**Kick-off: collaborative palletizing cell**

Our dealers keep losing small packing lines to manual stacking. These customers fill several pallets an hour, have no room for a fenced robot, and want a cell that their dealer can install and repair. We will build one: a six-axis collaborative arm with its gripper, control gear and roller infeed, serving two floor pallets in turn. Plan for 200 cells a year. It is a middle-priced product: cost matters, but a cheap cell that stands still will lose us the dealer.

**Work**
- Cartons of about 530 x 300 x 235 mm, up to 15 kg, packed tight against each other. The arm is rated to carry 21 kg at its flange.
- 8 cartons a minute.
- Pallets of 1,300 x 1,100 mm, 155 mm high, stacked to 1.8 m above the floor.
- The customer's line delivers at 660 mm above the floor.

**Site**
- Standing parts fit a floor of 4.3 x 3.4 m.
- At most 600 kg with empty pallets, so that ordinary hall floors and handling gear will do. The cell must roll into place.
- Single-phase 230 V, 2.5 kW. Compressed air at 0.6 MPa.
- Dusty packing halls: IP54 for the arm. The control gear needs protection from fingers and falling dirt.

**Safety**
- People walk up to change pallets. ISO 10218-2 and ISO/TS 15066 apply.
- If the air supply fails, a lifted carton stays held for at least 8 s.
- An emergency stop must not drop the carton.

**Service**
- A dealer's technician exchanges any one joint of the arm on site with hand tools, and doesn't take the other joints apart.
- Wearing parts of the gripper and infeed are changed without dismantling the cell.

Layout, materials, processes and suppliers are open.

The designer's answer:

**1. What the pallets ask of the arm**

The two pallets lie left and right of the arm. The farthest carton's centre is 1,445 mm from axis 1. The gripper, stem and last joint stand 319 mm above a carton, so the wrist works from 709 mm (bottom layer) to 2,119 mm (top layer). A shoulder at 1,480 mm lies near the middle of that span.

- From there the farthest bottom carton needs 1,474 mm from shoulder to wrist. Two links of 700 mm would fall short. I take 900 + 800 = 1,700 mm.
- A lifting column would allow a shorter arm, but adds an axis, a guide and a drive. The fixed height reaches every layer, so the column loses.

**2. The arm stands on its own cabinet**

The control gear needs a cabinet 400 mm wide and 1,350 mm long. Placed beside the arm, it would push one pallet out by 400 mm, and the farthest carton would need about 1,815 mm of reach. So the cabinet goes under the arm, between the pallets.

Thin sheet can't carry the arm. A 200 x 200 x 6 steel pedestal runs through the cabinet to the base. At the shoulder's peak of 1,147 Nm it tilts by M·L/EI = 0.0002 rad, or 0.4 mm at 1,875 mm reach.

**3. Rolling in, then standing still**

Four levelling castors, rated 500 kg each, carry the base and are wound from above through the deck. They stand 300 mm either side of the middle, so a 370 kg station resists 370 x 9.81 x 0.3 = 1.09 kNm. That is less than the shoulder's peak. The cell is therefore anchored: two brackets at ±750 mm, and two beams that slide out of the front sleeve and are bolted down at about ±1,900 mm. The beams also mark where the pallets go.

**4. Six joints, one design, three sizes**

Each joint has a frameless 48 V motor, a strain-wave reducer, a spring-applied brake, two encoders and a drive board round a hollow centre. Ratings are about the motor's torque through the ratio at 75%. Needs below are estimates at full stretch, 21 kg on the flange and tool down.

- **Base:** no weight to hold. 1,147 Nm peak on about 130 kg·m², and about 90 more for the rotor through the ratio, reaches 120°/s in about 0.4 s.
- **Shoulder:** load 21 x 9.81 x 1.875 = 386 Nm, arm about 425 Nm. Rated 819 Nm.
- **Elbow:** load 21 x 9.81 x 0.975 = 201 Nm, arm about 113 Nm. Rated 380 Nm.
- **Wrist 1:** load 21 x 9.81 x 0.175 = 36 Nm, about 46 Nm with the wrist's weight. Rated 64 Nm, peak 107 Nm.
- **Wrists 2 and 3:** almost no weight to hold with the tool down. Same drive.

The brakes hold 8 x 160 = 1,280, 6 x 120 = 720 and 1.2 x 100 = 120 Nm, before losses.

The upper arm lies 225 mm beside axis 1 and the forearm 23 mm. Their tubes pass with 87 mm between them, so the elbow can fold to 165°.

**5. Joints that a dealer can change**

A bolted ring between joints would need many screws and access all round. Instead, V-rims with 30° flanks meet under two clamp halves and two screws. A spigot centres them and one dowel clocks them. If friction gave nothing, the Ø12 dowel at radius 69 would see 1,147 / 0.069 = 16.6 kN, or 147 MPa in shear. The wrists' Ø5 dowels see about 170 MPa. The elbow's Ø8 dowel at radius 52 fares worst: with the upper arm upright, the base's peak could put 439 MPa on it. The clamp's friction must be worked out, or the dowel enlarged.

**6. Links**

The upper arm is a 130 x 5 aluminium tube, the forearm 100 x 4. At peak joint torque the plain tubes see 19 and 25 MPa. Their turned end flanges are bonded in a jig. The 0.3 mm glue line takes up the drawn tube's tolerance, and four screws back it at each end.

**7. Gripper**

Side clamps can't enter a tight stack. Separate suction cups need setting for each carton size. A foam pad of 400 x 270 mm has 48 cells, each fed through a 0.8 mm orifice, so an uncovered cell leaks little. The cells' 0.0355 m² hold 15 kg twice over at 15 x 9.81 x 2 / 0.0355 = 8.3 kPa. A stop also pulls the carton sideways; the vacuum for that is still to be calculated. The foam peels off to be changed.

**8. Infeed**

Eleven Ø60 rollers run chain to chain from one gearmotor. At 93 rpm they move cartons at 0.29 m/s, while 8 cartons a minute need only 0.07 m/s. The chain cover lifts off after four screws and bares the rollers' sprockets. The side guide sets inward by 70 mm.

**9. Cables, air and stopping**

Power and signals run inside the hollow joints, free to twist, in lengths from board to board. The wrists' tube bushes leave 13 mm, too little for a hose beside the Ø10 harness. The air hose and the vacuum switch's lead therefore run outside in a conduit that slides in four holders. It limits travel, so the cell monitors base, shoulder and two wrists within set angles.

The stop button acts on a two-channel relay. The arm brakes, and 0.3 s later drive and brake power open. The latching air valve keeps the vacuum. A 7 L receiver behind a non-return valve is there for an air failure; how long it lasts must be worked out from the ejector's air consumption.

At the base's 120°/s the farthest carton moves at 2.09 x 1.445 = 3.0 m/s, too fast near people. Four laser scanners therefore watch the floor about 235 mm up, and whoever enters their field stops the arm as the stop button does. Two stand on the locating beams and see along the pallets' outer sides. Two stand on shelves behind the deck and see between pallets and cabinet. With fewer, a full stack would hide someone.

- Stretched out, the arm carries a carton's corner to about 1,700 + 733 = 2,433 mm from axis 1.
- People walk at 1.6 m/s, the stop takes about 0.4 s, and an outstretched hand counts for 1,200 - 0.4 x 235 = 1,106 mm (ISO 13855). The field must reach 640 + 1,106 = 1,746 mm further, to 4.2 m. Its farthest edge lies 3.8 m from a scanner rated for 5 m. At this height the scanner must resolve 235 / 15 + 50 = 65.7 mm there, to be confirmed by its maker.
- The first layer of cartons stands in the scanners' plane, so the field must leave out the pallets' places, and someone who stays there isn't seen. Reset and start must therefore be pressed outside the field, by someone who sees that nobody is left in the cell. Then the buzzer sounds and the arm moves. The model still has both buttons on the desk, which lies inside the field.
- The air hose comes to the rear wall from above, out of the scanners' plane.

**10. Making, at 200 cells a year**

- **Joint housings, foot, elbow:** A356, sand cast, then machined. Die tooling would be spread over only 200 to 600 of each, and milling from solid wastes most of the block.
- **Flanges, adapter plates, shafts:** turned, then drilled or milled.
- **Caps:** ABS, moulded in plain two-part tools.
- **Base and conveyor stand:** sawn steel tube and laser-cut plate, welded and coated.
- **Cabinet, rails, guards:** laser-cut sheet, mostly bent.
- **Bought:** motors, reducers, bearings, brakes, encoders, castors, rollers, chains, scanners, air and control gear.

**11. Assembly and service**

1. Build and test each joint on the bench; shim the encoder gaps.
2. Weld and coat base, pedestal, cabinet and stand.
3. Fit castors, beams and anchor brackets to the base. Bolt pedestal and wired panel to the deck; lower the cabinet over them; hang the doors.
4. Bolt on mounting plate and foot; clamp on joints and links from the base outward (the forearm link is screwed to the elbow casting), plugging in each harness length.
5. Fit gripper and conduit, attach the conveyor, screw on the scanners, anchor, set the scanners' fields and teach the corners.

To change a joint, support the arm, open the caps needed to unplug the harness, and undo the clamps on either side. The last joint has one clamp and the gripper's screws. The elbow's outgoing harness unplugs under wrist 1's clamp, so that clamp is parted too. The neighbouring drives stay assembled.

**12. Check against the brief**

- **15 kg carton, 21 kg at the flange:** the carton is met by estimate over both pallets: with the gripper 21 x 9.81 x 1.43 = 295 Nm, plus at most 425 Nm for the arm, of the shoulder's 819 Nm. 21 kg at full stretch with the tool down is to be tested, as the shoulder has only 1% in hand by estimate. Missed with the tool level at full stretch: the shoulder is about 4% over its rating and wrist 1 draws on its peak. The cure is a larger shoulder and wrist 1, which add weight and cost; the elbow must then be checked under the heavier wrist. Question to the buyer: must the arm carry 21 kg in this pose, which the cell never uses? The model has neither of the larger joints.
- **8 cartons a minute:** to be tested, with the scanners' stops at pallet changes and for passers-by counted in.
- **Stack of 1.8 m:** met in reach, 1,410 of 1,700 mm at the far top corner. The nearest bottom carton takes the shoulder to 78° of its 80° limit. Paths past a full stack are to be tested.
- **Infeed at 660 mm:** met, roller centres at 630 mm plus 30 mm radius.
- **Floor 4.3 x 3.4 m:** met, 3.85 x 3.15 m over beam feet, side guide and the rear scanners' shelves.
- **600 kg:** met by estimate, 526 kg.
- **Rolls into place:** met for the station, 370 kg on four 500 kg castors, with conveyor, beams (and the scanners on them) and anchor brackets taken off for the move. Missed for the conveyor, which has only levelling feet: it needs castors, which the model lacks.
- **2.5 kW:** to be tested. The motors' ratings add up to far more, so the controller must share out the supply, and cap it: the drive supply alone can give 3 kW.
- **Air at 0.6 MPa:** not shown; the ejector's vacuum at that pressure must be checked.
- **IP54 arm; cabinet protection; 8 s hold; carton held on stop:** to be tested.
- **ISO 10218-2 and ISO/TS 15066:** missed as it stands. The four scanners see whoever walks up, but a stop from full speed needs a clear floor of 4.2 m round axis 1, which customers with no room for a fence will hardly have. Before release, the reset and start buttons must move outside the field, and two things must be worked out: a slower speed for when someone is near, from measured contact forces, and the smaller field that it allows, from measured stopping times. Output drops while someone is near. The model has neither this speed nor this field, and its buttons are still on the desk.
- **Joint exchange and wearing parts:** access is provided; to be tried by a dealer.
- **Middle price:** not costed; parts and assembly must be priced before release.

Two casting risks stay open. The medium and small housings have cap lugs without feeding ribs, so one lug of each first casting is cut open; if it is porous, they need the large housing's ribs. Two holes in the elbow have thin floors, which must be thickened.

design.py (build123d, millimetres) builds the pieces and their assembly, and ends with product, the parts list, where each made piece names the folder of its shop programs. Its other words: bodies: what moves as one, the first standing still; joins: how the copies of a body hold; joints: a tree, each at 0 in the pose drawn; couples: gears, screws, belts and cables; cables: drawn only; order: each copy with the way it comes from, and how far; show: about six seconds of the product at work; beside: lies by the product; bends: pressed aside as the other moves; yearly: how many are made in a year; spec: the ratings, loads, sizes and flows of such a product; drives: what moves each axis; tools: tool points with their payload. Part 1 of 6:

FILE: design.py
"""Collaborative palletizing cell: a six-axis arm that carries 21 kg, on a control cabinet, with a foam vacuum gripper and a roller conveyor."""

import math
from collections import defaultdict
from functools import cache
from types import SimpleNamespace

from build123d import *


# The floor is z = 0, axis 1 stands on the origin, and the conveyor runs toward -y.

# ---------------------------------------------------------------- arm
UPPER_ARM, FOREARM = 900, 800
UPPER_LEAN, FORE_LEAN = 22.5, 28.5  # from upright, as the arm stands
ELBOW_RANGE, AXIS_RANGE = 165, 360
# Monitored limits that the cell sets within the arm's ranges. The pallets' rear corners take -109 and 137 of the base, and any carton is squared within 90 of wrist 3
CELL_LIMITS = {"base": (-115, 145), "shoulder": (-55, 80), "wrist 2": (-30, 30), "wrist 3": (-100, 100)}
CARTON_KG = 15

# The arm's harness is a bundle of single wires and one signal cable of 6 x 0.25 mm2, in a braided sleeve that is d across
HEAVY = SimpleNamespace(name="Heavy", d=12.5, wires=8, wire_d=3, lay_r=4, lay_step=45, signal_r=0)  # four wires of 3.3 mm2 a pole, as far as the elbow
LIGHT = SimpleNamespace(name="Light", d=10, wires=4, wire_d=2.8, lay_r=2.8, lay_step=62, signal_r=2.2)  # two wires of 2.5 mm2 a pole, for the wrists
SIGNAL_D, HARNESS_BEND, BRAID_T = 4, 14, 0.5
# The sockets on a drive board, (x, y, turn) as the board is drawn; "tube" and "branch" say which way the harness leaves
LARGE_SOCKETS = {"tube": (-45, 21, 90), "branch": (53, 7, 90), "wrists": (-24, 46, 0), "motor": (0, -56.5, 0), "tube signals": (-56, 21, 90), "branch signals": (49, 24, 0),
                 "brake": (-42, -42, 0), "winding": (44, -42, 0), "read head": (25, 42, 0)}
SMALL_SOCKETS = {"tube": (-28, 13, 90), "branch": (31, 4, 90), "motor": (0, -35, 0), "tube signals": (-15, 29, 0), "branch signals": (27, 16, 0),
                 "brake": (-22, -29, 0), "winding": (22, -29, 0), "read head": (17, 31, 0)}
LARGE_COLUMNS, SMALL_COLUMNS = {"tube": 4, "branch": 4, "wrists": 2, "motor": 6}, {"tube": 2, "branch": 2}  # Mega-Fit sockets of two rows, 23 A a pin
MEGA_FIT, MICRO_FIT, SIGNAL_PLUG = (15, 24), (10, 18), (6, 9)  # height of the socket, and with its plug in
MEGA_PITCH, MICRO_PITCH, MEGA_PEG, MEGA_PEG_D = 5.7, 3, (-0.37, -4.77), 1.8  # the peg is the key of a Mega-Fit socket, from the middle of its end

# A joint is drawn along z from its output end (z = 0) to its cap; its branch points along +x. Three sizes share one design.
LARGE = SimpleNamespace(
    name="Large", radius=102, nose_r=102, nose=24, wall=6, top=240, axis=100, mouth=114, branch_r=96, blend=6,
    bulge_r=92, bulge=32, rim_z=204, rim_slope=13, cap_edge=20, clamp_w=20, clamp_r=99,
    # counterbores for the cap's legs, and the screw holes through the legs
    cap_seat_d=6.8, cap_hole_d=3.6,
    # V-rim, spigot and dowel under the clamp
    neck_r=80, vee_r=84.5, vee_tip=3.2, pilot_r=56, clamp_screw=(6, 25), clamp_screw_r=91.5, clamp_seat=10, dowel=(12, 20), dowel_r=69, play=0.1,
    # strain-wave unit, size 45
    size=45, ratio=160, gear_r=95, gear_face=10, gear_ring=34, gear_end=72, hat=8, output_r=78, spline_r=58, wave_w=22,
    ring_screw=(6, 60), ring_screws=18, ring_screw_r=87.5, output_screw=(8, 25), output_screw_r=68, seal_w=8,
    # motor, shaft and bearings
    adapter_end=82, bulkhead=96, sleeve_r=73, stator_r=66, stator=(88, 134), rotor_r=42, rear=(140, 156),
    bearing=("6811", 55, 72, 9), pilot_bearing=("6810", 50, 65, 7), tail_bearing=("6707", 35, 44, 5), shaft_bore=42, tube=(38, 3.5), tube_metal=("aluminium 6061-T6", "aluminium"),
    # circlip DIN 471 (thick, back, lug), its groove (diameter, width) and its recess in the wave generator (diameter, depth)
    circlip=(2, 5.2, 7), circlip_groove=(49, 2.15), circlip_recess=(68, 6),
    # brake, encoders and board
    brake_r=48, brake_h=20, brake_screw=(4, 30), brake_screw_r=43, lead_r=44, lead_w=40, wire_d=2.8, motor_plug=MEGA_FIT,
    pillar_r=74, pillar_d=10, pillar_spigot_d=7, pillar_screw=(4, 70), rib=(13, 80), shim_d=62, ring_lip=0, set_screw_angle=180,
    encoder_r=33, board_r=68, board_hole=21, post_r=55, post=30, sockets=LARGE_SOCKETS, columns=LARGE_COLUMNS, harness=HEAVY, tube_socket="tube", clip_r=29, clip_h=15,
    rated=819, peak=1147, speed=120, motor="2.3 kW, 6.8 Nm at 3250 rpm", brake_nm=8, grams=dict(gear=6930, stator=2000, rotor=700, brake=650))
MEDIUM = SimpleNamespace(
    name="Medium", radius=91, nose_r=91, nose=22, wall=6, top=213, axis=90, mouth=105, branch_r=78, blend=5,
    bulge_r=84, bulge=14, rim_z=172, rim_slope=10, cap_edge=18, clamp_w=20, clamp_r=80,
    # counterbores for the cap's legs, and the screw holes through the legs
    cap_seat_d=6.5, cap_hole_d=3.4,
    # V-rim, spigot and dowel under the branch's clamp
    neck_r=60, vee_r=64.5, vee_tip=3.2, pilot_r=42, clamp_screw=(6, 25), clamp_screw_r=72, clamp_seat=10, dowel=(8, 16), dowel_r=52, play=0.1,
    # strain-wave unit, size 40
    size=40, ratio=120, gear_r=85, gear_face=10, gear_ring=31, gear_end=64, hat=8, output_r=70, spline_r=52, wave_w=19,
    ring_screw=(6, 55), ring_screws=12, ring_screw_r=79, output_screw=(8, 25), output_screw_r=61, seal_w=8,
    # motor, shaft and bearings
    adapter_end=73, bulkhead=87, sleeve_r=66, stator_r=58, stator=(77, 115), rotor_r=36, rear=(121, 133),
    bearing=("6808", 40, 52, 7), pilot_bearing=("6807", 35, 47, 7), tail_bearing=("6705", 25, 32, 4), shaft_bore=29, tube=(27, 3), tube_metal=("aluminium 6061-T6", "aluminium"),
    # circlip DIN 471, its groove and its recess
    circlip=(1.75, 4.1, 5.7), circlip_groove=(35, 1.85), circlip_recess=(50, 4),
    # brake, encoders and board
    brake_r=45, brake_h=20, brake_screw=(4, 25), brake_screw_r=40, lead_r=36, lead_w=40, wire_d=2.8, motor_plug=MEGA_FIT,
    pillar_r=74, pillar_d=10, pillar_spigot_d=7, pillar_screw=(4, 70), rib=(13, 80), shim_d=45, ring_lip=0, set_screw_angle=180,
    encoder_r=33, board_r=68, board_hole=21, post_r=55, post=30, sockets=LARGE_SOCKETS, columns=LARGE_COLUMNS, harness=LIGHT, tube_socket="wrists", clip_r=29, clip_h=13,
    rated=380, peak=700, speed=120, motor="1.1 kW, 4.2 Nm at 2500 rpm", brake_nm=6, grams=dict(gear=5090, stator=1300, rotor=520, brake=560))
SMALL = SimpleNamespace(
    name="Small", radius=55, nose_r=51, nose=34, wall=5, top=180, axis=90, mouth=76, branch_r=50, blend=4,
    bulge_r=0, bulge=0, rim_z=132, rim_slope=20, cap_edge=15, clamp_w=16, clamp_r=51,
    # counterbores for the cap's legs, and the screw holes through the legs
    cap_seat_d=6.5, cap_hole_d=3.4,
    # V-rim, spigot and dowel under the clamp
    neck_r=37.5, vee_r=41, vee_tip=2.4, pilot_r=26, clamp_screw=(4, 16), clamp_screw_r=46, clamp_seat=7, dowel=(5, 12), dowel_r=32, play=0.08,
    # strain-wave unit, size 20
    size=20, ratio=100, gear_r=45, gear_face=7, gear_ring=19, gear_end=37, hat=6, output_r=35.5, spline_r=26, wave_w=11,
    ring_screw=(3, 35), ring_screws=12, ring_screw_r=41, output_screw=(4, 20), output_screw_r=30.5, seal_w=6,
    # motor, shaft and bearings
    adapter_end=46, bulkhead=56, sleeve_r=39, stator_r=35, stator=(49, 83), rotor_r=21, rear=(88, 99),
    bearing=("6806", 30, 42, 7), pilot_bearing=("6805", 25, 37, 7), tail_bearing=("6703", 17, 23, 4), shaft_bore=20, tube=(18, 1.5), tube_metal=("stainless steel 304", "stainless steel"),
    # circlip DIN 471, its groove and its recess
    circlip=(1.2, 3.1, 4.6), circlip_groove=(25.6, 1.3), circlip_recess=(37, 2.5),
    # brake, encoders and board
    brake_r=30, brake_h=16, brake_screw=(3, 20), brake_screw_r=26, lead_r=25, lead_w=16, wire_d=1.8, motor_plug=MICRO_FIT,
    pillar_r=45.5, pillar_d=7, pillar_spigot_d=5, pillar_screw=(3, 60), rib=(10, 62), shim_d=35, ring_lip=1, set_screw_angle=165,
    encoder_r=17.5, board_r=41.5, board_hole=10, post_r=36, post=25, sockets=SMALL_SOCKETS, columns=SMALL_COLUMNS, harness=LIGHT, tube_socket="tube", clip_r=16, clip_h=17,
    rated=64, peak=107, speed=240, motor="400 W, 0.9 Nm at 4200 rpm", brake_nm=1.2, grams=dict(gear=810, stator=420, rotor=130, brake=200))
# The elbow's output has a wider V-rim than its branch, to go round the reducer's screws
ELBOW_RIM = SimpleNamespace(name="Elbow", clamp_w=20, clamp_r=90, neck_r=70, vee_r=74.5, vee_tip=3.2, pilot_r=50, clamp_screw=(6, 25), clamp_screw_r=82, clamp_seat=10, dowel=(10, 20), dowel_r=61, play=0.1)
LARGE.rim, MEDIUM.rim, SMALL.rim = LARGE, ELBOW_RIM, SMALL

FLANK = 30  # of the V-rims, from the mating face
SEAM, SPLIT, SPIGOT, DOWEL_LEAD = 1, 1, 4, 1.1  # gap beside a clamp, gap between its halves, length of a centring spigot, chamfer of the hole that a dowel finds
FIT, BOND, FLOAT, PRESS = 0.04, 0.06, 0.02, 0.02  # on diameter: a located fit (H7/h7, cut to gauge), a bonded seat, the seat of an outer ring that slides, a press fit
OUTPUT_SCREWS, WAVE_SPRING, FLAT, SET_SCREW = 8, 1.5, 0.8, (3, 4)
HUB, O_RING_GROOVE = 6, (2.7, 1.5)  # length of the hubs that enter the reducer from both sides; width and depth of their grooves, for a cord of 2
RETAINER_T, RETAINER_W, RETAINER_NIP, SPACER_SEAT = 3, 10, 0.2, 4  # the front bearing's outer ring stands proud of the retainer's recess by the nip
PILOT_END_PLAY = 0.7  # between the pilot bearing's outer ring and the floor of its seat
CIRCLIP_PLAY, CIRCLIP_GAP, CIRCLIP_EYE_D = 0.1, 3, 2  # from a circlip's groove to the wave generator; between its lugs; the holes for the pliers
ENCODER_H, CHIP_H, AIR_GAP = 5, 0.9, 0.4  # a magnet ring on its hub, the chip under the board, and the gap over each ring
SHIM_T = 1  # the middle of a set from 0.2 to 1.8 in steps of 0.1; each gap is set with a feeler gauge
READ_HEAD, READ_HEAD_SCREW = (14, 20, 4), (3, 6.5)  # along the radius, across and high; its screws from its middle
POST_ANGLE, LUG_ANGLE, BRAKE_SCREW_ANGLE = 60, 30, 60  # first of three each, from the branch
BRAKE_LEAD_ANGLE = 192
PILLAR_ANGLES, PILLAR_SPIGOT, PILLAR_RELIEF = (66, 180, 294), 2.5, (18, 3)  # the cutter that faces a rib, and how far inside the pillar it stops
BUSH_HEAD, BUSH_WALL, BUSH_FLARE, BUSH_L, BUSH_BEAD = 3, 1, 2.5, 20, (2.4, 0.3)  # the bead's length and height
BOARD_T, BOARD_ROOM, CABLE_PLATE_T, CLIP_STUD, BOARD_TURN = 1.6, 20, 5, 4, 30  # a board is drawn turned so far, with its motor socket toward -y
BRIDGE_W, BRIDGE_Y, BRIDGE_STEP, BRIDGE_SCREW, PAD_GAP, PAD_T = 66, (-59, -49, -35), 25, (28, -54.5), 1, 1.25  # heat bridge, as the board is drawn: back, front of its leg, front of its ledge
INLINE_PLUG, INLINE_SIGNAL_PLUG = (5.2, 22, 10.2), (6, 22, 8)
INLINE_PLUG_AT, INLINE_STAGGER = (51, 0, 70), (7, 13, 0)  # in the branch of each wrist; staggered, so that they pass a cable tube one behind the other
CAP_WALL, CAP_DRAFT, CAP_WELL_D, CAP_BOSS_D, CAP_LEG, CAP_LEG_D = 3, 1, 7.2, 10.6, 10, 6.1
CAP_SEAT_INSET, CAP_SEAT_DEPTH, CAP_LUG = 7.5, 4, (10, 12)  # a leg's seat from the barrel's outside and from its rim; width of the lug, and its depth under the seat
LUG_RIB_H = 4  # the half-round rib under each lug of the large housing, from the wall's inside
GASKET_T, GASKET_GAP, GASKET_W = 3, 2, 4  # closed-cell foam, squeezed by a third

for j in (LARGE, MEDIUM, SMALL, ELBOW_RIM):
    j.face = j.clamp_w / 2 + SEAM  # from a housing's end to the mating plane
    j.vee_root = j.vee_tip + (j.vee_r - j.neck_r) * math.tan(math.radians(FLANK))
for j in (LARGE, MEDIUM, SMALL):
    j.hub_z, j.flange_groove, j.adapter_groove = j.gear_face + HUB, j.gear_face + 1, j.gear_end - HUB + 1.8
    j.wave_z, j.pilot_z, j.front_z = j.hub_z + 1, j.hub_z - j.pilot_bearing[3], j.adapter_end - RETAINER_T - j.bearing[3]
    j.wave_d, j.brake_d, j.encoder_d, j.rotor_d, j.collar_d = j.pilot_bearing[1] + 2, j.bearing[1] - 2, j.bearing[1] - 5, j.bearing[1] + 3, j.bearing[1] + 6
    j.circlip_z = j.wave_z + j.circlip_recess[1] - CIRCLIP_PLAY - j.circlip_groove[1]
    j.board_z = j.rear[1] + j.post
    j.plate_z = j.board_z + BOARD_T + BOARD_ROOM
    j.motor_ring_z, j.output_ring_z = j.board_z - CHIP_H - AIR_GAP - j.ring_lip - ENCODER_H, j.plate_z - SHIM_T - READ_HEAD[2] - AIR_GAP - ENCODER_H
    j.output_seat, j.tube_r = j.output_screw[0] + 1 - j.face, j.tube[0] / 2 - j.tube[1]

FOOT_H, FOOT_R, FOOT_WALL, FOOT_BLEND = 119, 135, 9, 10
FOOT_BOLTS, FOOT_BOLT_R, FOOT_SEAT, FOOT_DOWEL = 6, 114, 22, (8, 20)
FOOT_DOWEL_HOLE = (FOOT_DOWEL[0] + 0.02, FOOT_DOWEL[1] / 2 + 1)  # for the dowel that locates the foot
FOOT_DOWEL_SLIDE, FOOT_DOWEL_SLOT_W = 1, FOOT_DOWEL[0] + FIT  # the other dowel only clocks it, in a radial slot
FOOT_SLOT, FOOT_SLOT_ARC = (6, 4, 18), (4, 32)  # pry slots round the sole: deep, high and the diameter of their ends; where the first begins, and its angle
FOOT_SLOT_R = FOOT_R - FOOT_SLOT[0] + FOOT_SLOT[2] / 2
ELBOW_R, ELBOW_ROOT_R, ELBOW_AXIS, ELBOW_WALL = 82, 86, 101, 6
ELBOW_FLANGE, ELBOW_FLANGE_R, ELBOW_FLANGE_T, ELBOW_BORE_R = 92, 88, 16, 64
ELBOW_SCREWS, ELBOW_SCREW_R = 12, 77
UPPER_TUBE, FORE_TUBE = (130, 5), (100, 4)  # diameter, wall
UPPER_ROOT, UPPER_TIP, FORE_ROOT, FORE_TIP = 24, 16, 24, 14  # from each link flange's mating face to the tube
FORE_ROOT_T, LINK_LAP, LINK_WALL, LINK_SCREWS = 13, 44, 8, 4
LINK_BOND = 0.3  # the epoxy line round a lap, which takes up the drawn tube's bore and ovality; the link cures in a jig
UPPER_TUBE_LENGTH = UPPER_ARM - LARGE.mouth - UPPER_ROOT - UPPER_TIP - MEDIUM.mouth
FORE_TUBE_LENGTH = FOREARM - ELBOW_FLANGE - FORE_ROOT - FORE_TIP - SMALL.mouth
TOOL_FACE, TOOL_R = 32, 40
ISO_BOLT_R, ISO_PILOT_D, ISO_PIN = 25, 31.5, (6, 12)  # tool face to ISO 9409-1-50-4-M6
UPPER_BANDS, FORE_BANDS = (186, 522), (148, 514)  # conduit bands, from the root of each link
BAND_W, BAND_T, CONDUIT_D, CONDUIT_STANDOFF = 20, 0.8, 25, 22

# ---------------------------------------------------------------- gripper
STEM_H, STEM_D, STEM_TOP_D, STEM_FOOT_D, STEM_TOP_T, STEM_FOOT_T = 130, 38, 84, 72, 8, 10
GRIP_W, GRIP_L, CHAMBER_H, GRIP_CORNER = 270, 400, 38, 4
CHAMBER_ROOF, CHAMBER_RIM, CHAMBER_RIB, CHAMBER_PAD, PLENUM, POCKET_R = 4, 11, 6, 10, 12, 10
PORT_PLATE_T, FOAM_T, GRIP_GASKET_T, GRIP_GASKET_GAP = 8, 20, 1, 0.8
PORT_GRID, PORT_PITCH, PORT_D, PORT_DEPTH, ORIFICE_D = (6, 8), (42, 46), 18, 5.5, 0.8  # suction cells with flow restrictors
EJECTOR_AT, EJECTOR, EJECTOR_AXIS, EJECTOR_INLET = (62, -108), (24, 134), 20, -52
VACUUM_SWITCH_AT, CONDUIT_END_AT, CONDUIT_END_H = (5, -64), (24, -108), 34
PORT_PAD = (-12, -126)  # the corner of the thick part of the roof that they are screwed into
G14, G18 = 13.16, 9.73  # air ports G1/4 and G1/8, ISO 228

# ---------------------------------------------------------------- base and pedestal
DECK_Z, DECK_T, DECK_W, DECK_REAR = 170, 5, 840, 1045
BASE_TUBE = (150, 50, 3)  # high, wide, wall
SLEEVE, SLEEVE_L, SLEEVE_FRONT = (150, 100, 4), 1600, -815
DECK_FRONT = SLEEVE_FRONT + SLEEVE[1]
BEAM, BEAM_START, BEAM_END, BEAM_FOOT_T, BEAM_FOOT_TOE = (100, 80, 4), 320, 1870, 6, 60
BEAM_SCREW_X, BEAM_SCREW_Z = [350 + 87 * k for k in range(5)], 105
ANCHOR_X, ANCHOR_W, ANCHOR_H, ANCHOR_TOE, ANCHOR_T, ANCHOR_PITCH, ANCHOR_Z = 750, 100, 76, 70, 6, 56, (37, 58)
SCANNER_SOLE, SCANNER_SCREW, SCANNER_R, SCANNER_H, SCANNER_BEAM_X = (150, 60, 3), 62, 40, 98, 1580  # the front scanners look along the pallets' outer sides
SCANNER_SHELF, SCANNER_SHELF_X, SCANNER_SHELF_SCREW, SCANNER_OUT = (150, 200, 5), 310, (45, 80), 55  # the rear ones stand behind the deck, outside the doors' swing
CASTOR_H, CASTOR_STEM, CASTOR_KEY, CASTOR_WAY_D, CASTOR_PLATE, CASTOR_PLATE_T = 100, 16, 8, 20, 140, 15  # a hex key winds each foot down through the deck
PEDESTAL, PEDESTAL_WALL, PEDESTAL_PLATE, PEDESTAL_PLATE_T, PEDESTAL_BOLT = 200, 6, 340, 15, 142
PEDESTAL_TOP, PEDESTAL_TOP_T, PEDESTAL_TOP_BOLT, PEDESTAL_CABLE_Z, PEDESTAL_CABLE_D, CABLE_WAY_D = 260, 20, 68, 1050, 25, 60
MOUNT, MOUNT_T, MOUNT_SIDE_HOLE = 300, 35, 90

# ---------------------------------------------------------------- cabinet
CAB_W, CAB_FRONT, CAB_REAR, CAB_TOP, DESK = 400, -310, 1040, 1215, 300
SKIN_T, SHEET_T, CAB_FLANGE, CAB_SCREW_X = 1.5, 2, 80, (-140, 0, 140)
DOOR_FRONT, DOOR_MARGIN, DOOR_GAP, DOOR_DEPTH, DOOR_PIVOT, DOOR_SWING = 243, 23, 3, 16, 9, 106
DOOR_FRAME_DEPTH, DOOR_FRAME_RIM, DOOR_GASKET, DOOR_PIN_D = 24, 23, (9, 11), 4
LATCH_AT, LATCH_L, LATCH_W, LATCH_SCREWS, CAM_L, CAM_T, CAM_RAMP = (955, 595), 138, 28, (-35, -95), 52, 5, (8, 4.2)
AIR_BOX, AIR_BOX_Z, BEZEL, BEZEL_SCREW = (330, 260, 130), 627, (392, 330), (186, 153)
AIR_SET_AT, AIR_SET_SCREW, AIR_HOLE_D = (18, -240, 668), 70, 16
GLAND_AT = [(40, 268), (90, 268), (40, 215), (90, 215), (140, 215)]  # mains, conveyor sensor, gearmotor, front scanners
SCANNER_GLAND_AT = [(140, 215), (-140, 215)]  # on the rear wall
BEACON_AT, WATCH_AT, WATCH_GLAND_AT, CONDUIT_GLAND_AT = (-125, 700), (-135, 320), (-130, 195), (140, 400)  # the conduit leaves outside the shoulder's sweep
SCREEN, SCREEN_CUT, SCREEN_AT, BUTTON_AT, BUTTON_X = (344, 244), (316, 216), 160, 350, (-110, 0, 110)  # on the desk, measured down its slope
BUTTON_HOLE, GLAND_HOLE = 22.5, 20.5  # 22 mm operators to IEC 60947-5-1, M20 glands
FAN_Z, VENT_Z, FAN, FAN_CUT, FAN_SCREW, ISOLATOR_AT = 330, 640, 150, 122, 68, (-110, 830)  # on the rear wall
AIR_COUPLING_AT = (150, 450)  # on the rear wall
PEDESTAL_EARTH_AT, HOOD_EARTH_AT, DOOR_EARTH_Y, DOOR_STUD_Z, DOOR_CORD_AT = (-70, 140), (-60, 420), 330, 960, (100, 585)
PANEL_Y, PANEL_H, PANEL_T, PANEL_FLANGE, PANEL_SCREW_X, PANEL_SCREW_Y = (260, 940), 720, 2, 30, 18, (280, 600, 920)
STAY, STAY_T, STAY_SCREWS, STAY_WALL_SCREW, STAY_SLOT = (260, 50, 40), 3, (180, 245), (15, 26), 6  # long, wide and high; its screws from the wall, and in it
RAIL_L, RAIL_Z = 560, (830, 600)  # top-hat rail 35 x 7.5, EN 60715
# control gear on the rails, (rail, y of its middle, width, height, depth)
GEAR = {"Breaker": (0, 830, 36, 85, 70), "Control supply": (0, 740, 63, 125, 113), "Safety relay": (0, 650, 45, 100, 115), "Fuse block": (0, 591, 56, 72, 60), "PLC": (0, 480, 150, 100, 80),
        "Contactor": (1, 820, 55, 110, 110), "Inverter": (1, 600, 72, 142, 130), "Bus breaker": (1, 527, 36, 85, 70), "Terminal block": (1, 430, 120, 60, 48), "Earth terminal": (1, 345, 40, 60, 48)}
CONTACTOR_PITCH = 70
# units on the panel's other face, (y, z, length, height, depth)
UNITS = {"Controller": (600, 720, 300, 150, 110), "Drive supply": (600, 400, 278, 178, 64), "Brake chopper": (850, 350, 100, 140, 60), "Solenoid valve": (340, 500, 100, 26, 40)}
RECEIVER_AT, RECEIVER_D, RECEIVER_L, RECEIVER_Z, RECEIVER_SOLE = (-95, 690), 150, 440, 140, (100, 500, 2)  # on the deck beside the panel
RECEIVER_PORTS, RECEIVER_BOSS, PORT_THREAD, VALVE_L = (10, 70, 140), 8, 10, 40  # gauge, relief valve and bleed valve, from its middle

# ---------------------------------------------------------------- conveyor
CONV_W, CONV_FAR, CONV_L, CONV_TOP, CONV_RAIL_H, CONV_T = 550, -817, 1110, 683, 150, 3
DRIVE_RAIL_W, IDLE_RAIL_W = 55, 40
ROLLERS, ROLLER_D, ROLLER_Z, FIRST_ROLLER, AXLE_D, ROD_THREAD = 11, 60, 630, -940, 12, 18
CHAIN_PITCH, SPROCKET_R, CHAIN_H, CHAIN_W, CHAIN_X = 9.525, 21.2, 7, 13.5, (-250, -232)  # ISO 606 06B-1 on 16 teeth, as wide as its pins
ROLLER_PITCH, LAGGED_ROLLERS = 10 * CHAIN_PITCH, 6  # the rollers of the pick station are lagged with black rubber
ROLLER_Y = [FIRST_ROLLER - ROLLER_PITCH * k for k in range(ROLLERS)]
TIE_D, TIE_Z, TIE_Y = 20, 568, (-850, -1378, -1894)
SPACER, COVER_LIP, COVER_INSET, COVER_GAP, HUB_HOLE, CHAIN_SLOT = (16, 50), 10, 5, 1, 34, (110, 26)  # cover and wall part at the rollers' axles
COVER_FAR, COVER_LEDGE, COVER_SCREW, COVER_SCREW_Y = -927, 22, 14, (-985, -1275, -1560, -1850)
RAIL_END_TOE, RAIL_END_SCREW = 24, (14, 50)  # its screws from the end, and from the rail's middle
COVER_X = CONV_T + SPACER[1] + SKIN_T - CONV_W / 2
LEG, LEG_WALL, LEG_Y, LEG_FOOT_Z, LEG_PLUG_T, LEG_PLATE, LEG_PLATE_T, LEG_SCREW = 40, 3, (-885, -1795), 78, 20, 120, 5, 45
LEG_X = (CONV_W - LEG) / 2
BRACE_Z, SHELF_Z, SHELF_END = 100, 280, -1260
MOTOR_AT, MOTOR_D, MOTOR_PLATE_X, MOTOR_PLATE_T, MOTOR_FEET = (-1125, 400), 136, (-225, -45), 8, ((-200, -120), 82)
MOTOR_SLIDE, MOTOR_NOSE, MOTOR_SHAFT_HOLE = 4, 62, 46  # travel each way to tension the chain; from the motor's barrel to the end of its gland; in the guard
GUARD_FAR, GUARD_Z, GUARD_W, GUARD_SCREWS = -872, (258, 526), 40, [(-885, 480), (-960, SHELF_Z), (-1200, SHELF_Z)]
GUIDE, GUIDE_Y, GUIDE_Z, GUIDE_POST_Y = (10, 65), (-855, -2000), 725, (-1000, -1480, -1895)
GUIDE_TRAVEL = 70  # the guide stands at its widest, and is set inward on slots to the side of the carton
STOP_Y, STOP_H, STOP_NOTCH, STOP_SCREW_Y = -850, 97, 47, -833
EYE_Y, EYE_H, WATCH_H, SENSOR_D, SENSOR_BRACKET = -900, 28, 68, 18, (50, 40, 2)
LINK_X, LINK_W, LINK_SCREW_Z = 110, 40, 150
CARTON, CARTON_X = (300, 530, 235), 10
PALLET, PALLET_DECK, PALLET_GAP = (1100, 1300, 155), 38, 5

COIL_AT, COIL_R, COIL_TURNS, PLUG_AT = (-120, -500), 150, 5, (-335, -545)
MAINS_D, SENSOR_CABLE_D, MOTOR_CABLE_D, EARTH_D, HOSE_D = 14, 6, 10, 4, 10
EARTH_STUD, STUD_FLANGE_D, LUG_T, LUG_L = (6, 14, 2), 16, 0.8, 22  # flanged weld stud: thread, length, thickness of its flange
CLINCH = {4: (5.4, 7.9, 2), 5: (6.4, 8.7, 2), 6: (8.7, 11, 4)}  # self-clinching nuts: hole, body, height
RIVET_NUT = {6: (9, 14), 8: (11, 17)}  # flush rivet nuts: hole, length
WASHERS = {5: (5.3, 15, 1.2), 6: (6.4, 11, 0.7), 8: (8.4, 16, 1.6)}  # bore, outside, thickness
NUTS = {5: (8, 4.7), 6: (10, 5.2), 16: (24, 14.8), 18: (24, 4), 20: (26, 5), 22: (28, 6), 32: (38, 7)}  # across flats, height
PITCH = {3: 0.5, 4: 0.7, 5: 0.8, 6: 1, 8: 1.25, 10: 1.5, 12: 1.75, 16: 2}
CLEAR = {3: 3.4, 4: 4.5, 5: 5.5, 6: 6.6, 8: 9, 10: 11, 12: 13.5, 16: 17.5}
HEAD = {3: 5.5, 4: 7, 5: 8.5, 6: 10, 8: 13, 10: 16, 12: 18, 16: 24}
WELL = {3: 6.5, 4: 7.5, 5: 10, 6: 11, 8: 14, 12: 20, 16: 26}
KEY = {3: 2.5, 4: 3, 5: 4, 6: 5, 8: 6, 10: 8, 12: 10, 16: 14}
UP, DOWN = (Align.CENTER, Align.CENTER, Align.MIN), (Align.CENTER, Align.CENTER, Align.MAX)


# ================================================================ features that many pieces share
def chamfered(points):
    """Corners (u, v) or (u, v, chamfer), with the chamfers cut."""
    out = []
    for before, here, after in zip(points[-1:] + points[:-1], points, points[1:] + points[:1]):
        if len(here) == 2:
            out.append(here)
            continue
        for other in (before, after):
            share = here[2] / math.dist(here[:2], other[:2])
            out.append((here[0] + (other[0] - here[0]) * share, here[1] + (other[1] - here[1]) * share))
    return out


def outline(points, plane=Plane.XZ, radii=None):
    """A sketch through the corners; radii rounds those whose index it names."""
    corners = chamfered(list(points))
    if sum(a[0] * b[1] - a[1] * b[0] for a, b in zip(corners, corners[1:] + corners[:1])) < 0:
        corners.reverse()
    with BuildSketch(plane) as sketch:
        Polygon(*corners, align=None)
        for index, radius in (radii or {}).items():
            fillet(sketch.vertices().sort_by_distance((*points[index][:2], 0))[0], radius)
    return sketch.sketch


def ring(inner, outer, z0, z1):
    """The section of a plain ring about z."""
    return outline([(inner, z0), (outer, z0), (outer, z1), (inner, z1)])


def folded(points, t, plane=Plane.XY):
    """The section of a sheet whose outside follows the corners, all bends to the left, with an inside radius of 1.25 t."""
    ways = [(Vector(b) - Vector(a)).normalized() for a, b in zip(points, points[1:])]
    lefts = [Vector(-w.Y, w.X) for w in ways]
    shifts = [lefts[0], *((a + b) / (1 + a.dot(b)) for a, b in zip(lefts, lefts[1:])), lefts[-1]]
    inside = [(p[0] + s.X * t, p[1] + s.Y * t) for p, s in zip(points, shifts)]
    count = len(points)
    return outline([*points, *inside[::-1]], plane, {k: (2.25 if k < count else 1.25) * t for k in range(2 * count) if 0 < k % count < count - 1})


def inset(corners, by):
    """A counter-clockwise outline with each edge moved inward; by is one size, or one for each edge."""
    by = by if isinstance(by, list) else [by] * len(corners)
    ways = [(Vector(b) - Vector(a)).normalized() for a, b in zip(corners, corners[1:] + corners[:1])]
    out = []
    for k, corner in enumerate(corners):
        a, b = ways[k - 1], ways[k]
        turn = a.X * b.Y - a.Y * b.X
        out.append((corner[0] + (b.X * by[k - 1] - a.X * by[k]) / turn, corner[1] + (b.Y * by[k - 1] - a.Y * by[k]) / turn))
    return out


def pan(corners, depth, t, z=0, way=1):
    """A sheet pan in the open part: its outside lies at z, and every edge is folded toward +z (way 1) or -z (way -1), with a round relief at each corner."""
    bend, relief = 2.25 * t, 0.75 * t
    floor = inset(corners, bend)
    extrude(outline(floor, Plane.XY.offset(z)), t, dir=(0, 0, way))
    with Locations(*[(x, y, z) for x, y in floor]):
        Cylinder(relief, 2 * t, mode=Mode.SUBTRACT)
    for a, b in zip(floor, floor[1:] + floor[:1]):
        run = (Vector(b) - Vector(a)).normalized()
        out = Vector(run.Y, -run.X)
        across = Plane(Vector(*a, z) + run * relief, x_dir=out, z_dir=out.cross(Vector(0, 0, way)))
        extrude(folded([(-t, 0), (bend, 0), (bend, depth)], t, across), math.dist(a, b) - 2 * relief, dir=run)


def rectangle(u0, u1, v0, v1):
    return [(u0, v0), (u1, v0), (u1, v1), (u0, v1)]


def polar(radius, angle):
    return radius * math.cos(math.radians(angle)), radius * math.sin(math.radians(angle))


def circle(radius, count, start=0):
    return [polar(radius, start + 360 * k / count) for k in range(count)]


def square(u, v=None):
    return [(a * u, b * (v or u)) for a in (-1, 1) for b in (-1, 1)]


def facing(at, normal):
    """A place on a face, with z along the face's outward normal."""
    return Location(Plane(at, z_dir=normal))


def on_top(points, z):
    return [facing((x, y, z), (0, 0, 1)) for x, y in points]


def beneath(points, z):
    return [facing((x, y, z), (0, 0, -1)) for x, y in points]


def drill(places, d, depth):
    with Locations(*places):
        Cylinder(d / 2, depth, align=DOWN, mode=Mode.SUBTRACT)


def tap(places, d, depth):
    """Blind threads, with the core hole 2.5 pitches deeper."""
    drill(places, d, depth)
    drill(places, round(d - PITCH[d] + 0.01, 1), depth + 2.5 * PITCH[d])


def countersink(places, d):
    """Seats for ISO 10642 heads."""
    with Locations(*places):
        Cone(d / 2, 1.12 * d, 0.62 * d, align=DOWN, mode=Mode.SUBTRACT)


def dowel_hole(j, z):
    """The hole in a flange's mating face that finds the dowel, with its lead-in."""
    d, places = j.dowel[0] + 0.02, beneath(dowel_points(j), z)
    drill(places, d, j.dowel[1] / 2 + 1)
    with Locations(*places):
        Cone(d / 2, d / 2 + DOWEL_LEAD, DOWEL_LEAD, align=DOWN, mode=Mode.SUBTRACT)


def block(x0, x1, y0, y1, z0, z1, mode=Mode.ADD):
    with Locations(((x0 + x1) / 2, (y0 + y1) / 2, (z0 + z1) / 2)):
        Box(abs(x1 - x0), abs(y1 - y0), abs(z1 - z0), mode=mode)


def plain_ring(inner, outer, z0, z1):
    with BuildPart() as part:
        revolve(ring(inner, outer, z0, z1), Axis.Z)
    return part.part


# ================================================================ joints
def vee_rim(j, z, way):
    """Corners of a V-rim whose mating face lies at z, from its tip to its neck; the piece lies toward way."""
    return [(j.vee_r, z, 0.4), (j.vee_r, z + way * j.vee_tip), (j.neck_r, z + way * j.vee_root)]


def spigot(j, z, way):
    """Corners of the spigot that centres a flange in the mouth that it meets."""
    r = j.pilot_r - j.play / 2
    return [(r, z - way * SPIGOT, 0.8), (r, z)]


def dowel_points(j):
    """The spigot centres two rims, and one dowel clocks them."""
    return [(j.dowel_r, 0)]


def on_board(x, y):
    """Where a point of the drive board lies in its joint."""
    return polar(math.hypot(x, y), math.degrees(math.atan2(y, x)) - BOARD_TURN)


def socket_point(j, name):
    return on_board(*j.sockets[name][:2])


def bridge_screw_points():
    return [(side * BRIDGE_SCREW[0], BRIDGE_SCREW[1]) for side in (-1, 1)]


def branch_plane(j):
    """The plane in which the branch's section is drawn: radius across, x along."""
    return Plane((0, 0, j.axis), x_dir=(0, 1, 0), z_dir=(0, 0, -1))


def branch_axis(j):
    return Axis((0, 0, j.axis), (1, 0, 0))


def rim_plane(j, lift=0):
    """The slanted seat of the cap."""
    normal = Vector(-math.sin(math.radians(j.rim_slope)), 0, math.cos(math.radians(j.rim_slope)))
    return Plane(Vector(0, 0, j.rim_z) + normal * lift, x_dir=(normal.Z, 0, -normal.X), z_dir=normal)


def barrel_outline(j, less=0, plane=Plane.XY):
    """A barrel's section, less all round: round toward the branch, and swelling to an egg at the back."""
    big, small = j.radius - less, j.bulge_r - less
    with BuildSketch(plane) as sketch:
        if j.bulge:
            touch = 90 + math.degrees(math.asin((big - small) / j.bulge))
            front, back = Vector(polar(big, touch)), Vector(polar(small, touch)) - Vector(j.bulge, 0)
            with BuildLine():
                ThreePointArc((front.X, -front.Y), (big, 0), front)
                Line(front, back)
                ThreePointArc(back, (-j.bulge - small, 0), (back.X, -back.Y))
                Line((back.X, -back.Y), (front.X, -front.Y))
            make_face()
        else:
            Circle(big)
    return sketch.sketch


def housing_skin(j):
    """Barrel and branch, longer than the housing at all three ends; the nose is round."""
    with BuildPart() as skin:
        if j.bulge:
            extrude(barrel_outline(j, 0, Plane.XY.offset(-12)), j.top + 12)
            revolve(outline([(j.radius, -13), (j.radius, j.nose - 8), (j.radius + 28, j.nose + 4), (j.radius + 28, -13)], Plane.YZ), Axis.Z, 180, mode=Mode.SUBTRACT)
        else:
            revolve(outline([(0, -12), (j.nose_r, -12), (j.nose_r, j.nose - 3), (j.radius, j.nose), (j.radius, j.top), (0, j.top)]), Axis.Z)
        with Locations(Location((0, 0, j.axis), (0, 90, 0))):
            Cylinder(j.branch_r, j.mouth + 12, align=UP, rotation=(0, 0, 90))
        fillet([edge for edge in skin.edges().filter_by(GeomType.BSPLINE) if edge.center().X > 0], j.blend)
    return skin.part


def cap_seats(j):
    """Where the cap's three legs stand on lugs of the housing's wall, each with x toward that wall"""
    places = []
    for angle in range(LUG_ANGLE, 360, 120):
        back = j.bulge * (90 < angle < 270)
        place = Pos(-back, 0) * Rot(0, 0, angle) * Pos((j.bulge_r if back else j.radius) - CAP_SEAT_INSET, 0)
        places.append(Pos(0, 0, round(j.rim_z + place.position.X * math.tan(math.radians(j.rim_slope))) - CAP_SEAT_DEPTH) * place)
    return places


def pillar_points(j, less=0):
    return [polar(j.pillar_r - less, angle) for angle in PILLAR_ANGLES]


def motor_sleeve(j, stock):
    """The sleeve with a rib under each pillar, and the notch that the motor's leads pass with their plug on"""
    top = j.rear[1] + stock
    with BuildPart() as sleeve:
        revolve(outline([(0, j.bulkhead - 1), (j.sleeve_r + 3, j.bulkhead - 1), (j.sleeve_r, j.bulkhead + 2), (j.sleeve_r, top), (0, top)]), Axis.Z)
        with BuildSketch(Plane.XY.offset(top)):
            with Locations(*(Rot(0, 0, angle) * Pos(0.75 * j.rib[1], 0) for angle in PILLAR_ANGLES)):
                SlotOverall(j.rib[1] / 2, j.rib[0])
        extrude(amount=j.bulkhead - 1 - top)
        with BuildSketch(Plane.XY.offset(top)):
            with Locations(Rot(0, 0, -BOARD_TURN) * Pos(0, -j.lead_r - j.sleeve_r / 2)):
                RectangleRounded(j.lead_w, j.sleeve_r, 2)
        extrude(amount=j.stator[1] - 4 - top, mode=Mode.SUBTRACT)
    return sleeve.part


def housing_room(j, stock=0):
    """The cored room round the motor sleeve, open to the cap and to the branch; stock is left on the sleeve's face"""
    end, bore = j.mouth - j.face - j.wall, j.branch_r - j.wall
    with BuildPart() as branch:
        revolve(outline([(0, 0), (bore, 0), (bore, end), (j.pilot_r - 4, end), (j.pilot_r - 4, j.mouth + 12), (0, j.mouth + 12)], branch_plane(j), {2: 4}), branch_axis(j))
        revolve(ring(0, j.radius - 0.5, -1, j.bulkhead), Axis.Z, mode=Mode.SUBTRACT)
    with BuildPart() as room:
        extrude(barrel_outline(j, j.wall, Plane.XY.offset(j.bulkhead)), j.top + 12 - j.bulkhead)
        if j is LARGE:  # ribs feed the cap's lugs from the bulkhead and the branch as the casting freezes
            for seat in cap_seats(j):
                with BuildSketch(Plane(seat * Pos(CAP_SEAT_INSET - j.wall - LUG_RIB_H, 0))):
                    Circle(CAP_LUG[0] / 2, align=(Align.MIN, Align.CENTER))
                extrude(amount=j.bulkhead - seat.position.Z, mode=Mode.SUBTRACT)
        add(branch.part)
        add(motor_sleeve(j, stock), mode=Mode.SUBTRACT)
        for seat in cap_seats(j):
            with BuildSketch(Plane(seat * Pos(CAP_LUG[0] / 2, 0, -CAP_LUG[1]))):
                SlotCenterToCenter(CAP_LUG[0], CAP_LUG[0])
            extrude(amount=2 * CAP_LUG[1] + CAP_SEAT_DEPTH, mode=Mode.SUBTRACT)
    return room.part


def housing_bore(j):
    """Seats of seal, reducer, stator and rear bearing, all bored from the output end"""
    stator, seat, lip = j.stator_r + BOND / 2, (j.bearing[2] + FLOAT) / 2, j.bearing[2] / 2 - 2.5
    floor = j.rear[0] + j.bearing[3] + WAVE_SPRING
    return [(j.gear_r + 0.8, 0), (j.gear_r, 0.8), (j.gear_r, j.adapter_end), (stator + 0.8, j.adapter_end), (stator, j.adapter_end + 0.8), (stator, j.stator[1]),
            (j.stator_r - 2, j.stator[1]), (j.stator_r - 2, j.rear[0]), (seat + 0.6, j.rear[0]), (seat, j.rear[0] + 0.6), (seat, floor), (lip, floor), (lip, j.rear[1])]


def housing_mouth(j):
    """The turned end of the branch, from its bore out to its shoulder."""
    shoulder = j.mouth - j.face
    return [(j.pilot_r, j.mouth - SPIGOT - 2), (j.pilot_r, j.mouth, 0.6), *vee_rim(j, j.mouth, -1), (j.neck_r, shoulder), (j.branch_r + 2 * j.blend, shoulder)]


def ring_screw_points(j):
    return circle(j.ring_screw_r, j.ring_screws, 180 / j.ring_screws)


def output_screw_points(j):
    return circle(j.output_screw_r, OUTPUT_SCREWS, 180 / OUTPUT_SCREWS)


def housing(j):
    beyond = j.mouth + 20
    with BuildPart() as part:
        add(housing_skin(j))
        add(housing_room(j), mode=Mode.SUBTRACT)
        split(bisect_by=rim_plane(j), keep=Keep.BOTTOM)
        split(bisect_by=Plane.XY, keep=Keep.TOP)
        revolve(outline([(0, 0), *housing_bore(j), (0, j.rear[1])]), Axis.Z, mode=Mode.SUBTRACT)
        mouth = housing_mouth(j)
        revolve(outline([(0, mouth[0][1]), *mouth, (mouth[-1][0], beyond), (0, beyond)], branch_plane(j)), branch_axis(j), mode=Mode.SUBTRACT)
        drill(beneath(ring_screw_points(j), j.adapter_end), j.ring_screw[0], j.bulkhead + 2 - j.adapter_end)
        tap(on_top(circle(j.brake_screw_r, 3, BRAKE_SCREW_ANGLE), j.rear[1]), j.brake_screw[0], j.brake_screw[1] - j.brake_h + 1.5)
        tap(on_top(circle(j.post_r, 3, POST_ANGLE), j.rear[1]), 3, 7)
        drill(on_top(pillar_points(j), j.rear[1]), j.pillar_spigot_d, PILLAR_SPIGOT + 0.5)
        tap(on_top(pillar_points(j), j.rear[1]), j.pillar_screw[0], math.ceil(j.pillar_screw[1] - pillar_length(j) - CABLE_PLATE_T + 1.5))
        drill([seat * Pos(0, 0, CAP_LEG) for seat in cap_seats(j)], j.cap_seat_d, CAP_LEG)
        tap(cap_seats(j), 3, 7.5)
        if j is SMALL:
            drill(beneath(pillar_points(j, PILLAR_RELIEF[1]), j.rear[1]), PILLAR_RELIEF[0], j.top)
        else:
            tap(on_top([on_board(*p) for p in bridge_screw_points()], j.rear[1]), 4, 11.5)
        drill([facing((j.mouth, y, j.axis + z), (1, 0, 0)) for z, y in dowel_points(j)], j.dowel[0], j.dowel[1] / 2)
    return part.part


def cap_body(j, wall=0):
    """The cap's outside, or with a wall its inside, reaching below the slanted rim."""
    low = j.rim_z - (j.radius + j.bulge) * math.tan(math.radians(j.rim_slope)) - 5
    swell = (j.rim_z - low) * math.tan(math.radians(CAP_DRAFT))
    with BuildPart() as body:
        extrude(barrel_outline(j, wall - swell, Plane.XY.offset(low)), j.top - wall - low, taper=CAP_DRAFT)
        fillet(body.faces().sort_by(Axis.Z)[-1].edges(), j.cap_edge - wall)
    return body.part


def cap_room(j):
    """The hollow under the cap, less the three bosses that stand against its wall."""
    with BuildPart() as room:
        add(cap_body(j, CAP_WALL))
        for seat in cap_seats(j):
            high = j.top - seat.position.Z
            with Locations(seat):
                Cone(CAP_BOSS_D / 2, CAP_BOSS_D / 2 + high * math.tan(math.radians(CAP_DRAFT)), high, align=UP, mode=Mode.SUBTRACT)
    return room.part


def cap_well(j, seat):
    """The well for a screw's head, and the hole through the leg under it."""
    high, slope = j.top - seat.position.Z, math.tan(math.radians(CAP_DRAFT))
    with BuildPart() as well:
        revolve(outline([(0, 0), (j.cap_hole_d / 2 - CAP_LEG * slope / 2, 0), (j.cap_hole_d / 2 + CAP_LEG * slope / 2, CAP_LEG), (CAP_WELL_D / 2, CAP_LEG), (CAP_WELL_D / 2 + (high - CAP_LEG) * slope, high), (0, high)]), Axis.Z)
    return seat * well.part


def cap(j):
    with BuildPart() as part:
        add(cap_body(j))
        add(cap_room(j), mode=Mode.SUBTRACT)
        split(bisect_by=rim_plane(j, GASKET_GAP), keep=Keep.TOP)
        for seat in cap_seats(j):
            with Locations(seat):
                Cone(CAP_LEG_D / 2, CAP_LEG_D / 2 + CAP_LEG * math.tan(math.radians(CAP_DRAFT)), CAP_LEG, align=UP)
            add(cap_well(j, seat), mode=Mode.SUBTRACT)
    return part.part

def cap_gasket(j):
    """The band of the slanted rim that the cap presses on."""
    with BuildPart() as wall:
        extrude(barrel_outline(j), j.top)
        extrude(barrel_outline(j, GASKET_W), j.top, mode=Mode.SUBTRACT)
        rim = section(section_by=rim_plane(j), mode=Mode.PRIVATE)
    with BuildPart() as part:
        extrude(rim_plane(j).to_local_coords(rim.face()), GASKET_T, dir=(0, 0, 1))
    return part.part


def clamp_profile(j):
    half, bore, floor = j.clamp_w / 2, j.neck_r + 0.5, j.vee_r + 0.5
    slope = math.tan(math.radians(FLANK))
    wide, narrow = j.vee_root - 0.5 * slope + 0.01, j.vee_tip - 0.5 * slope + 0.01
    return [(bore, -half, 0.5), (j.clamp_r, -half, 0.8), (j.clamp_r, half, 0.8), (bore, half, 0.5), (bore, wide), (floor, narrow), (floor, -narrow), (bore, -wide)]


def clamp_half(j):
    """Half of the ring that draws two V-rims together; one end takes a screw's head, the other the thread of the second screw."""
    d, length = j.clamp_screw
    with BuildPart() as part:
        revolve(outline(clamp_profile(j)), Axis.Z)
        split(bisect_by=Plane.XZ.offset(-SPLIT / 2), keep=Keep.BOTTOM)
        drill([facing((j.clamp_screw_r, SPLIT / 2, 0), (0, -1, 0))], CLEAR[d], j.clamp_seat)
        drill([facing((j.clamp_screw_r, j.clamp_seat, 0), (0, -1, 0))], WELL[d], j.clamp_r)
        block(j.clamp_screw_r, j.clamp_r, j.clamp_seat, j.clamp_r, -WELL[d] / 2, WELL[d] / 2, Mode.SUBTRACT)
        tap([facing((-j.clamp_screw_r, SPLIT / 2, 0), (0, -1, 0))], d, length - j.clamp_seat + 1.5 * PITCH[d])
    return part.part


def o_ring_groove(r, z):
    """Corners of the groove in a hub of radius r, from z upward."""
    wide, root = O_RING_GROOVE[0], r - O_RING_GROOVE[1]
    return [(r - FIT / 2, z), (root, z), (root, z + wide), (r - FIT / 2, z + wide)]


def flange_core(j):
    """Corners of an output flange's side toward the reducer: the hub, whose O-ring keeps the grease from the screw holes, the pilot bearing's seat and the bore for the cable tube."""
    hub, seat, floor = j.spline_r - FIT / 2, (j.pilot_bearing[2] + FLOAT) / 2, j.pilot_z - PILOT_END_PLAY
    return [(j.rim.neck_r, j.gear_face, 0.8), (hub, j.gear_face), *o_ring_groove(j.spline_r, j.flange_groove), (hub, j.hub_z, 0.6), (seat, j.hub_z, 0.5), (seat, floor), (seat - 2.5, floor),
            (seat - 2.5, tube_shoulder(j)), (tube_socket_r(j), tube_shoulder(j), 0.2)]


def tube_shoulder(j):
    return j.pilot_z - 2


def tube_socket_r(j):
    return (j.tail_bearing[1] + BOND) / 2


def output_flange_profile(j):
    return [(tube_socket_r(j), -j.face - SPIGOT, 0.8), *spigot(j.rim, -j.face, 1), *vee_rim(j.rim, -j.face, 1), *flange_core(j)]


def output_flange(j):
    """Carries the next link on the reducer's output ring; its neck is the running face of the lip seal"""
    d = j.output_screw[0]
    with BuildPart() as part:
        revolve(outline(output_flange_profile(j)), Axis.Z)
        drill(beneath(output_screw_points(j), -j.face), CLEAR[d], j.face + j.gear_face)
        drill(beneath(output_screw_points(j), -j.face), WELL[d], j.face + j.output_seat)
        dowel_hole(j.rim, -j.face)
    return part.part


def adapter_profile(j):
    seat, hub, low = j.bearing[2] / 2, j.spline_r - 2 - FIT / 2, j.gear_end - HUB
    rim, recess, ledge = j.gear_r - FIT / 2, seat + RETAINER_W + 0.3, j.adapter_end - RETAINER_T - RETAINER_NIP
    return [(seat - 2, low, 0.5), (hub, low, 0.6), *o_ring_groove(j.spline_r - 2, j.adapter_groove), (hub, j.gear_end), (rim, j.gear_end, 0.5),
            (rim, j.adapter_end, 0.8), (recess, j.adapter_end, 0.3), (recess, ledge), (seat, ledge, 0.5), (seat, j.front_z), (seat - 2, j.front_z)]


def retainer_screw_points(j):
    return circle((j.bearing[2] + RETAINER_W) / 2, 4 if j is SMALL else 6)


def adapter_plate(j):
    """Lies between flexspline and housing, and holds the front rotor bearing and the grease seal"""
    with BuildPart() as part:
        revolve(outline(adapter_profile(j)), Axis.Z)
        drill(on_top(ring_screw_points(j), j.adapter_end), CLEAR[j.ring_screw[0]], j.adapter_end - j.gear_end)
        tap(on_top(retainer_screw_points(j), j.adapter_end - RETAINER_T - RETAINER_NIP), 3, 6)
    return part.part


def bearing_retainer(j):
    """Clamps the front bearing's outer ring in the adapter plate, against the wave generator's thrust toward the cap"""
    seat, places = j.bearing[2] / 2, on_top(retainer_screw_points(j), RETAINER_T)
    with BuildPart() as part:
        revolve(ring(seat - 2, seat + RETAINER_W, 0, RETAINER_T), Axis.Z)
        drill(places, CLEAR[3], RETAINER_T)
        countersink(places, 3)
    return part.part


def spacer_profile(j):
    bore, outside, low = j.bearing[1] / 2 + 0.05, j.bearing[1] / 2 + 2, j.wave_z + j.wave_w
    return [(bore, low, 0.2), (outside, low, 0.2), (outside, j.front_z, 0.2), (bore, j.front_z, 0.2)]


def shaft_spacer(j):
    """Carries the wave generator's thrust to the front bearing's inner ring, and holds that ring against the shaft's collar"""
    with BuildPart() as part:
        revolve(outline(spacer_profile(j)), Axis.Z)
    return part.part


def shaft_steps(j):
    """(diameter, from, to) of the motor shaft's seats: pilot bearing, wave generator, relief, front bearing with its spacer, collar, rotor, rear bearing, brake hub, encoder ring with its shim."""
    seat, width = j.bearing[1] + PRESS / 2, j.bearing[3]
    ends = [j.pilot_z, j.hub_z, j.wave_z + j.wave_w + 0.5, j.front_z - SPACER_SEAT, j.front_z + width, j.stator[0] + 4, j.rear[0], j.rear[0] + width + 1, j.motor_ring_z - SHIM_T, j.motor_ring_z + ENCODER_H - SHIM_T]
    sizes = [j.pilot_bearing[1] + PRESS / 2, j.wave_d + PRESS, j.bearing[1] - 0.6, seat, j.collar_d, j.rotor_d - BOND, seat, j.brake_d - FIT, j.encoder_d - FIT]
    return list(zip(sizes, ends, ends[1:]))


def circlip_groove(j, r):
    """Corners of the groove to DIN 471 in the wave generator's seat of radius r."""
    root, near, far = j.circlip_groove[0] / 2, j.circlip_z, j.circlip_z + j.circlip_groove[1]
    return [(r, near), (root, near), (root, far), (r, far)]


def shaft_profile(j, steps=None, edge=0.3):
    steps, points = steps or shaft_steps(j), []
    sizes = [0, *(d for d, _, _ in steps), 0]
    for k, (d, z0, z1) in enumerate(steps):
        points += [(d / 2, z0, edge) if d > sizes[k] + 1 else (d / 2, z0), *(circlip_groove(j, d / 2) if z0 < j.circlip_z < z1 else []), (d / 2, z1, edge) if d > sizes[k + 2] + 1 else (d / 2, z1)]
    return [(j.shaft_bore / 2, steps[0][1], 0.3), *points, (j.shaft_bore / 2, steps[-1][2], 0.3)]


def shaft_flats(j):
    """(height over the axis, from, to) of the flats that drive the wave generator and the brake hub."""
    return [(j.wave_d / 2 - FLAT, *shaft_steps(j)[1][1:]), (j.brake_d / 2 - FLAT, j.rear[1] - 1, j.motor_ring_z - SHIM_T)]


def motor_shaft(j):
    with BuildPart() as part:
        revolve(outline(shaft_profile(j)), Axis.Z)
        for height, z0, z1 in shaft_flats(j):
            block(height, j.collar_d, -j.collar_d, j.collar_d, z0, z1, Mode.SUBTRACT)
    return part.part


def tube_ends(j):
    """(radius, end, shoulder) of the cable tube's two turned seats: for the output flange, and for encoder ring and tail bearing."""
    return [(j.tail_bearing[1] / 2, -SMALL.face - SPIGOT, tube_shoulder(j)), (j.tail_bearing[1] / 2 + PRESS / 4, j.plate_z + CABLE_PLATE_T, j.output_ring_z)]


def bead_groove(j, end, out):
    """Corners of the groove that a bush snaps into, from the tube's end inward; that end faces toward out."""
    near, far, root = end - out * (BUSH_L - BUSH_BEAD[0] - 0.1), end - out * (BUSH_L + 0.2), j.tube_r + BUSH_BEAD[1] + 0.05
    return [(j.tube_r, near), (root, near), (root, far), (j.tube_r, far)]


def cable_tube(j):
    """Shields the harness from the rotor and takes the output's angle back to its encoder"""
    (r0, z0, s0), (r1, z1, s1) = tube_ends(j)
    outside = j.tube[0] / 2
    with BuildPart() as part:
        revolve(outline([(j.tube_r, z0, 0.3), (r0, z0, 0.3), (r0, s0), (outside, s0), (outside, s1), (r1, s1), (r1, z1, 0.3), (j.tube_r, z1, 0.3), *bead_groove(j, z1, 1), *bead_groove(j, z0, -1)[::-1]]), Axis.Z)
    return part.part


def bush_profile(j):
    """The tube's end lies at z = 0; the last corner is the mouth."""
    bore, shank, bead, step = j.tube_r - BUSH_WALL, j.tube_r - 0.1, j.tube_r + BUSH_BEAD[1], BUSH_BEAD[0] - BUSH_L
    return [(bore, -BUSH_L, 0.4), (shank, -BUSH_L), (bead, step - 0.8), (bead, step), (shank, step), (shank, 0), (bore + BUSH_HEAD, 0), (bore + BUSH_HEAD, BUSH_HEAD, 0.3), (bore, BUSH_HEAD)]


def tube_bush(j):
    """Snaps into each end of a cable tube, so that the harness turns on a plastic radius"""
    with BuildPart() as part:
        revolve(outline(bush_profile(j), radii={-1: BUSH_FLARE}), Axis.Z)
    return part.part


def pillar_length(j):
    return j.plate_z - j.rear[1]


def pillar(j):
    """Carries the cable plate past the board's edge; a spigot at each end dowels plate and housing, and a screw through it draws both tight"""
    bore, pin, r, long = CLEAR[j.pillar_screw[0]] / 2, (j.pillar_spigot_d - FIT) / 2, j.pillar_d / 2, pillar_length(j)
    with BuildPart() as part:
        revolve(outline([(bore, -PILLAR_SPIGOT), (pin, -PILLAR_SPIGOT, 0.3), (pin, 0), (r, 0), (r, long), (pin, long), (pin, long + PILLAR_SPIGOT, 0.3), (bore, long + PILLAR_SPIGOT)]), Axis.Z)
    return part.part


def read_head_place(j):
    """Under the cable plate's first arm."""
    return Rot(0, 0, PILLAR_ANGLES[0]) * Pos(j.encoder_r - 1, 0)


def read_head_screw_points():
    return [(READ_HEAD_SCREW[0], side * READ_HEAD_SCREW[1]) for side in (-1, 1)]


@cache
def make_read_head_shim():
    """Sets the read head's air gap"""
    with BuildPart() as part:
        Box(*READ_HEAD[:2], SHIM_T, align=UP)
        drill(on_top(read_head_screw_points(), SHIM_T), CLEAR[3], SHIM_T)
    return part.part


def clip_place(j):
    """On the harness's way from the tube to its socket."""
    x, y = socket_point(j, j.tube_socket)
    return Rot(0, 0, math.degrees(math.atan2(y, x))) * Pos(j.clip_r, 0)


def cable_plate(j):
    """A star that carries the cable tube's tail bearing, the read head and the harness clip; the plugs go in between its arms"""
    long, top = j.pillar_r + j.pillar_d / 2 + 1, Pos(0, 0, CABLE_PLATE_T)
    with BuildPart() as part:
        with BuildSketch():
            Circle(j.tail_bearing[2] / 2 + 6)
            with Locations(*(Rot(0, 0, angle) * Pos(long / 2, 0) for angle in PILLAR_ANGLES)):
                RectangleRounded(long, 2 * j.pillar_d - 2, 4)
            with Locations(read_head_place(j) * Pos(-4, 0)):
                RectangleRounded(READ_HEAD[0] + 10, READ_HEAD[1] + 2, 4)
            with Locations(clip_place(j) * Pos(-j.clip_r / 2, 0)):
                SlotCenterToCenter(j.clip_r, 10)
            Circle((j.tail_bearing[2] + FLOAT) / 2, mode=Mode.SUBTRACT)
        extrude(amount=CABLE_PLATE_T)
        drill(on_top(pillar_points(j), CABLE_PLATE_T), CLEAR[j.pillar_screw[0]], CABLE_PLATE_T)
        drill(beneath(pillar_points(j), 0), j.pillar_spigot_d, PILLAR_SPIGOT + 0.5)
        drill([top * read_head_place(j) * Pos(p) for p in read_head_screw_points()], CLEAR[3], CABLE_PLATE_T)
        drill([top * clip_place(j)], 3, CABLE_PLATE_T)
    return part.part


def bridge_section():
    """(y, z) over the motor sleeve's face: a leg outside the brake, stepped under the motor socket's pins, and a ledge over the brake."""
    (back, leg, front), under, top = BRIDGE_Y, LARGE.brake_h + 1, LARGE.post - PAD_GAP
    return [(back, 0), (leg, 0), (leg, under - 1), (leg + 1, under), (front, under), (front, top), (leg, top), (leg - 1, BRIDGE_STEP), (back, BRIDGE_STEP)]


@cache
def make_heat_bridge():
    """Takes the heat of the large board's six transistors into the housing"""
    with BuildPart() as part:
        extrude(outline(bridge_section(), Plane.YZ), BRIDGE_W / 2, both=True)
        drill(on_top(bridge_screw_points(), BRIDGE_STEP), CLEAR[4], BRIDGE_STEP)
    return part.part


def board_hole_points(j):
    return circle(j.post_r, 3, POST_ANGLE + BOARD_TURN)
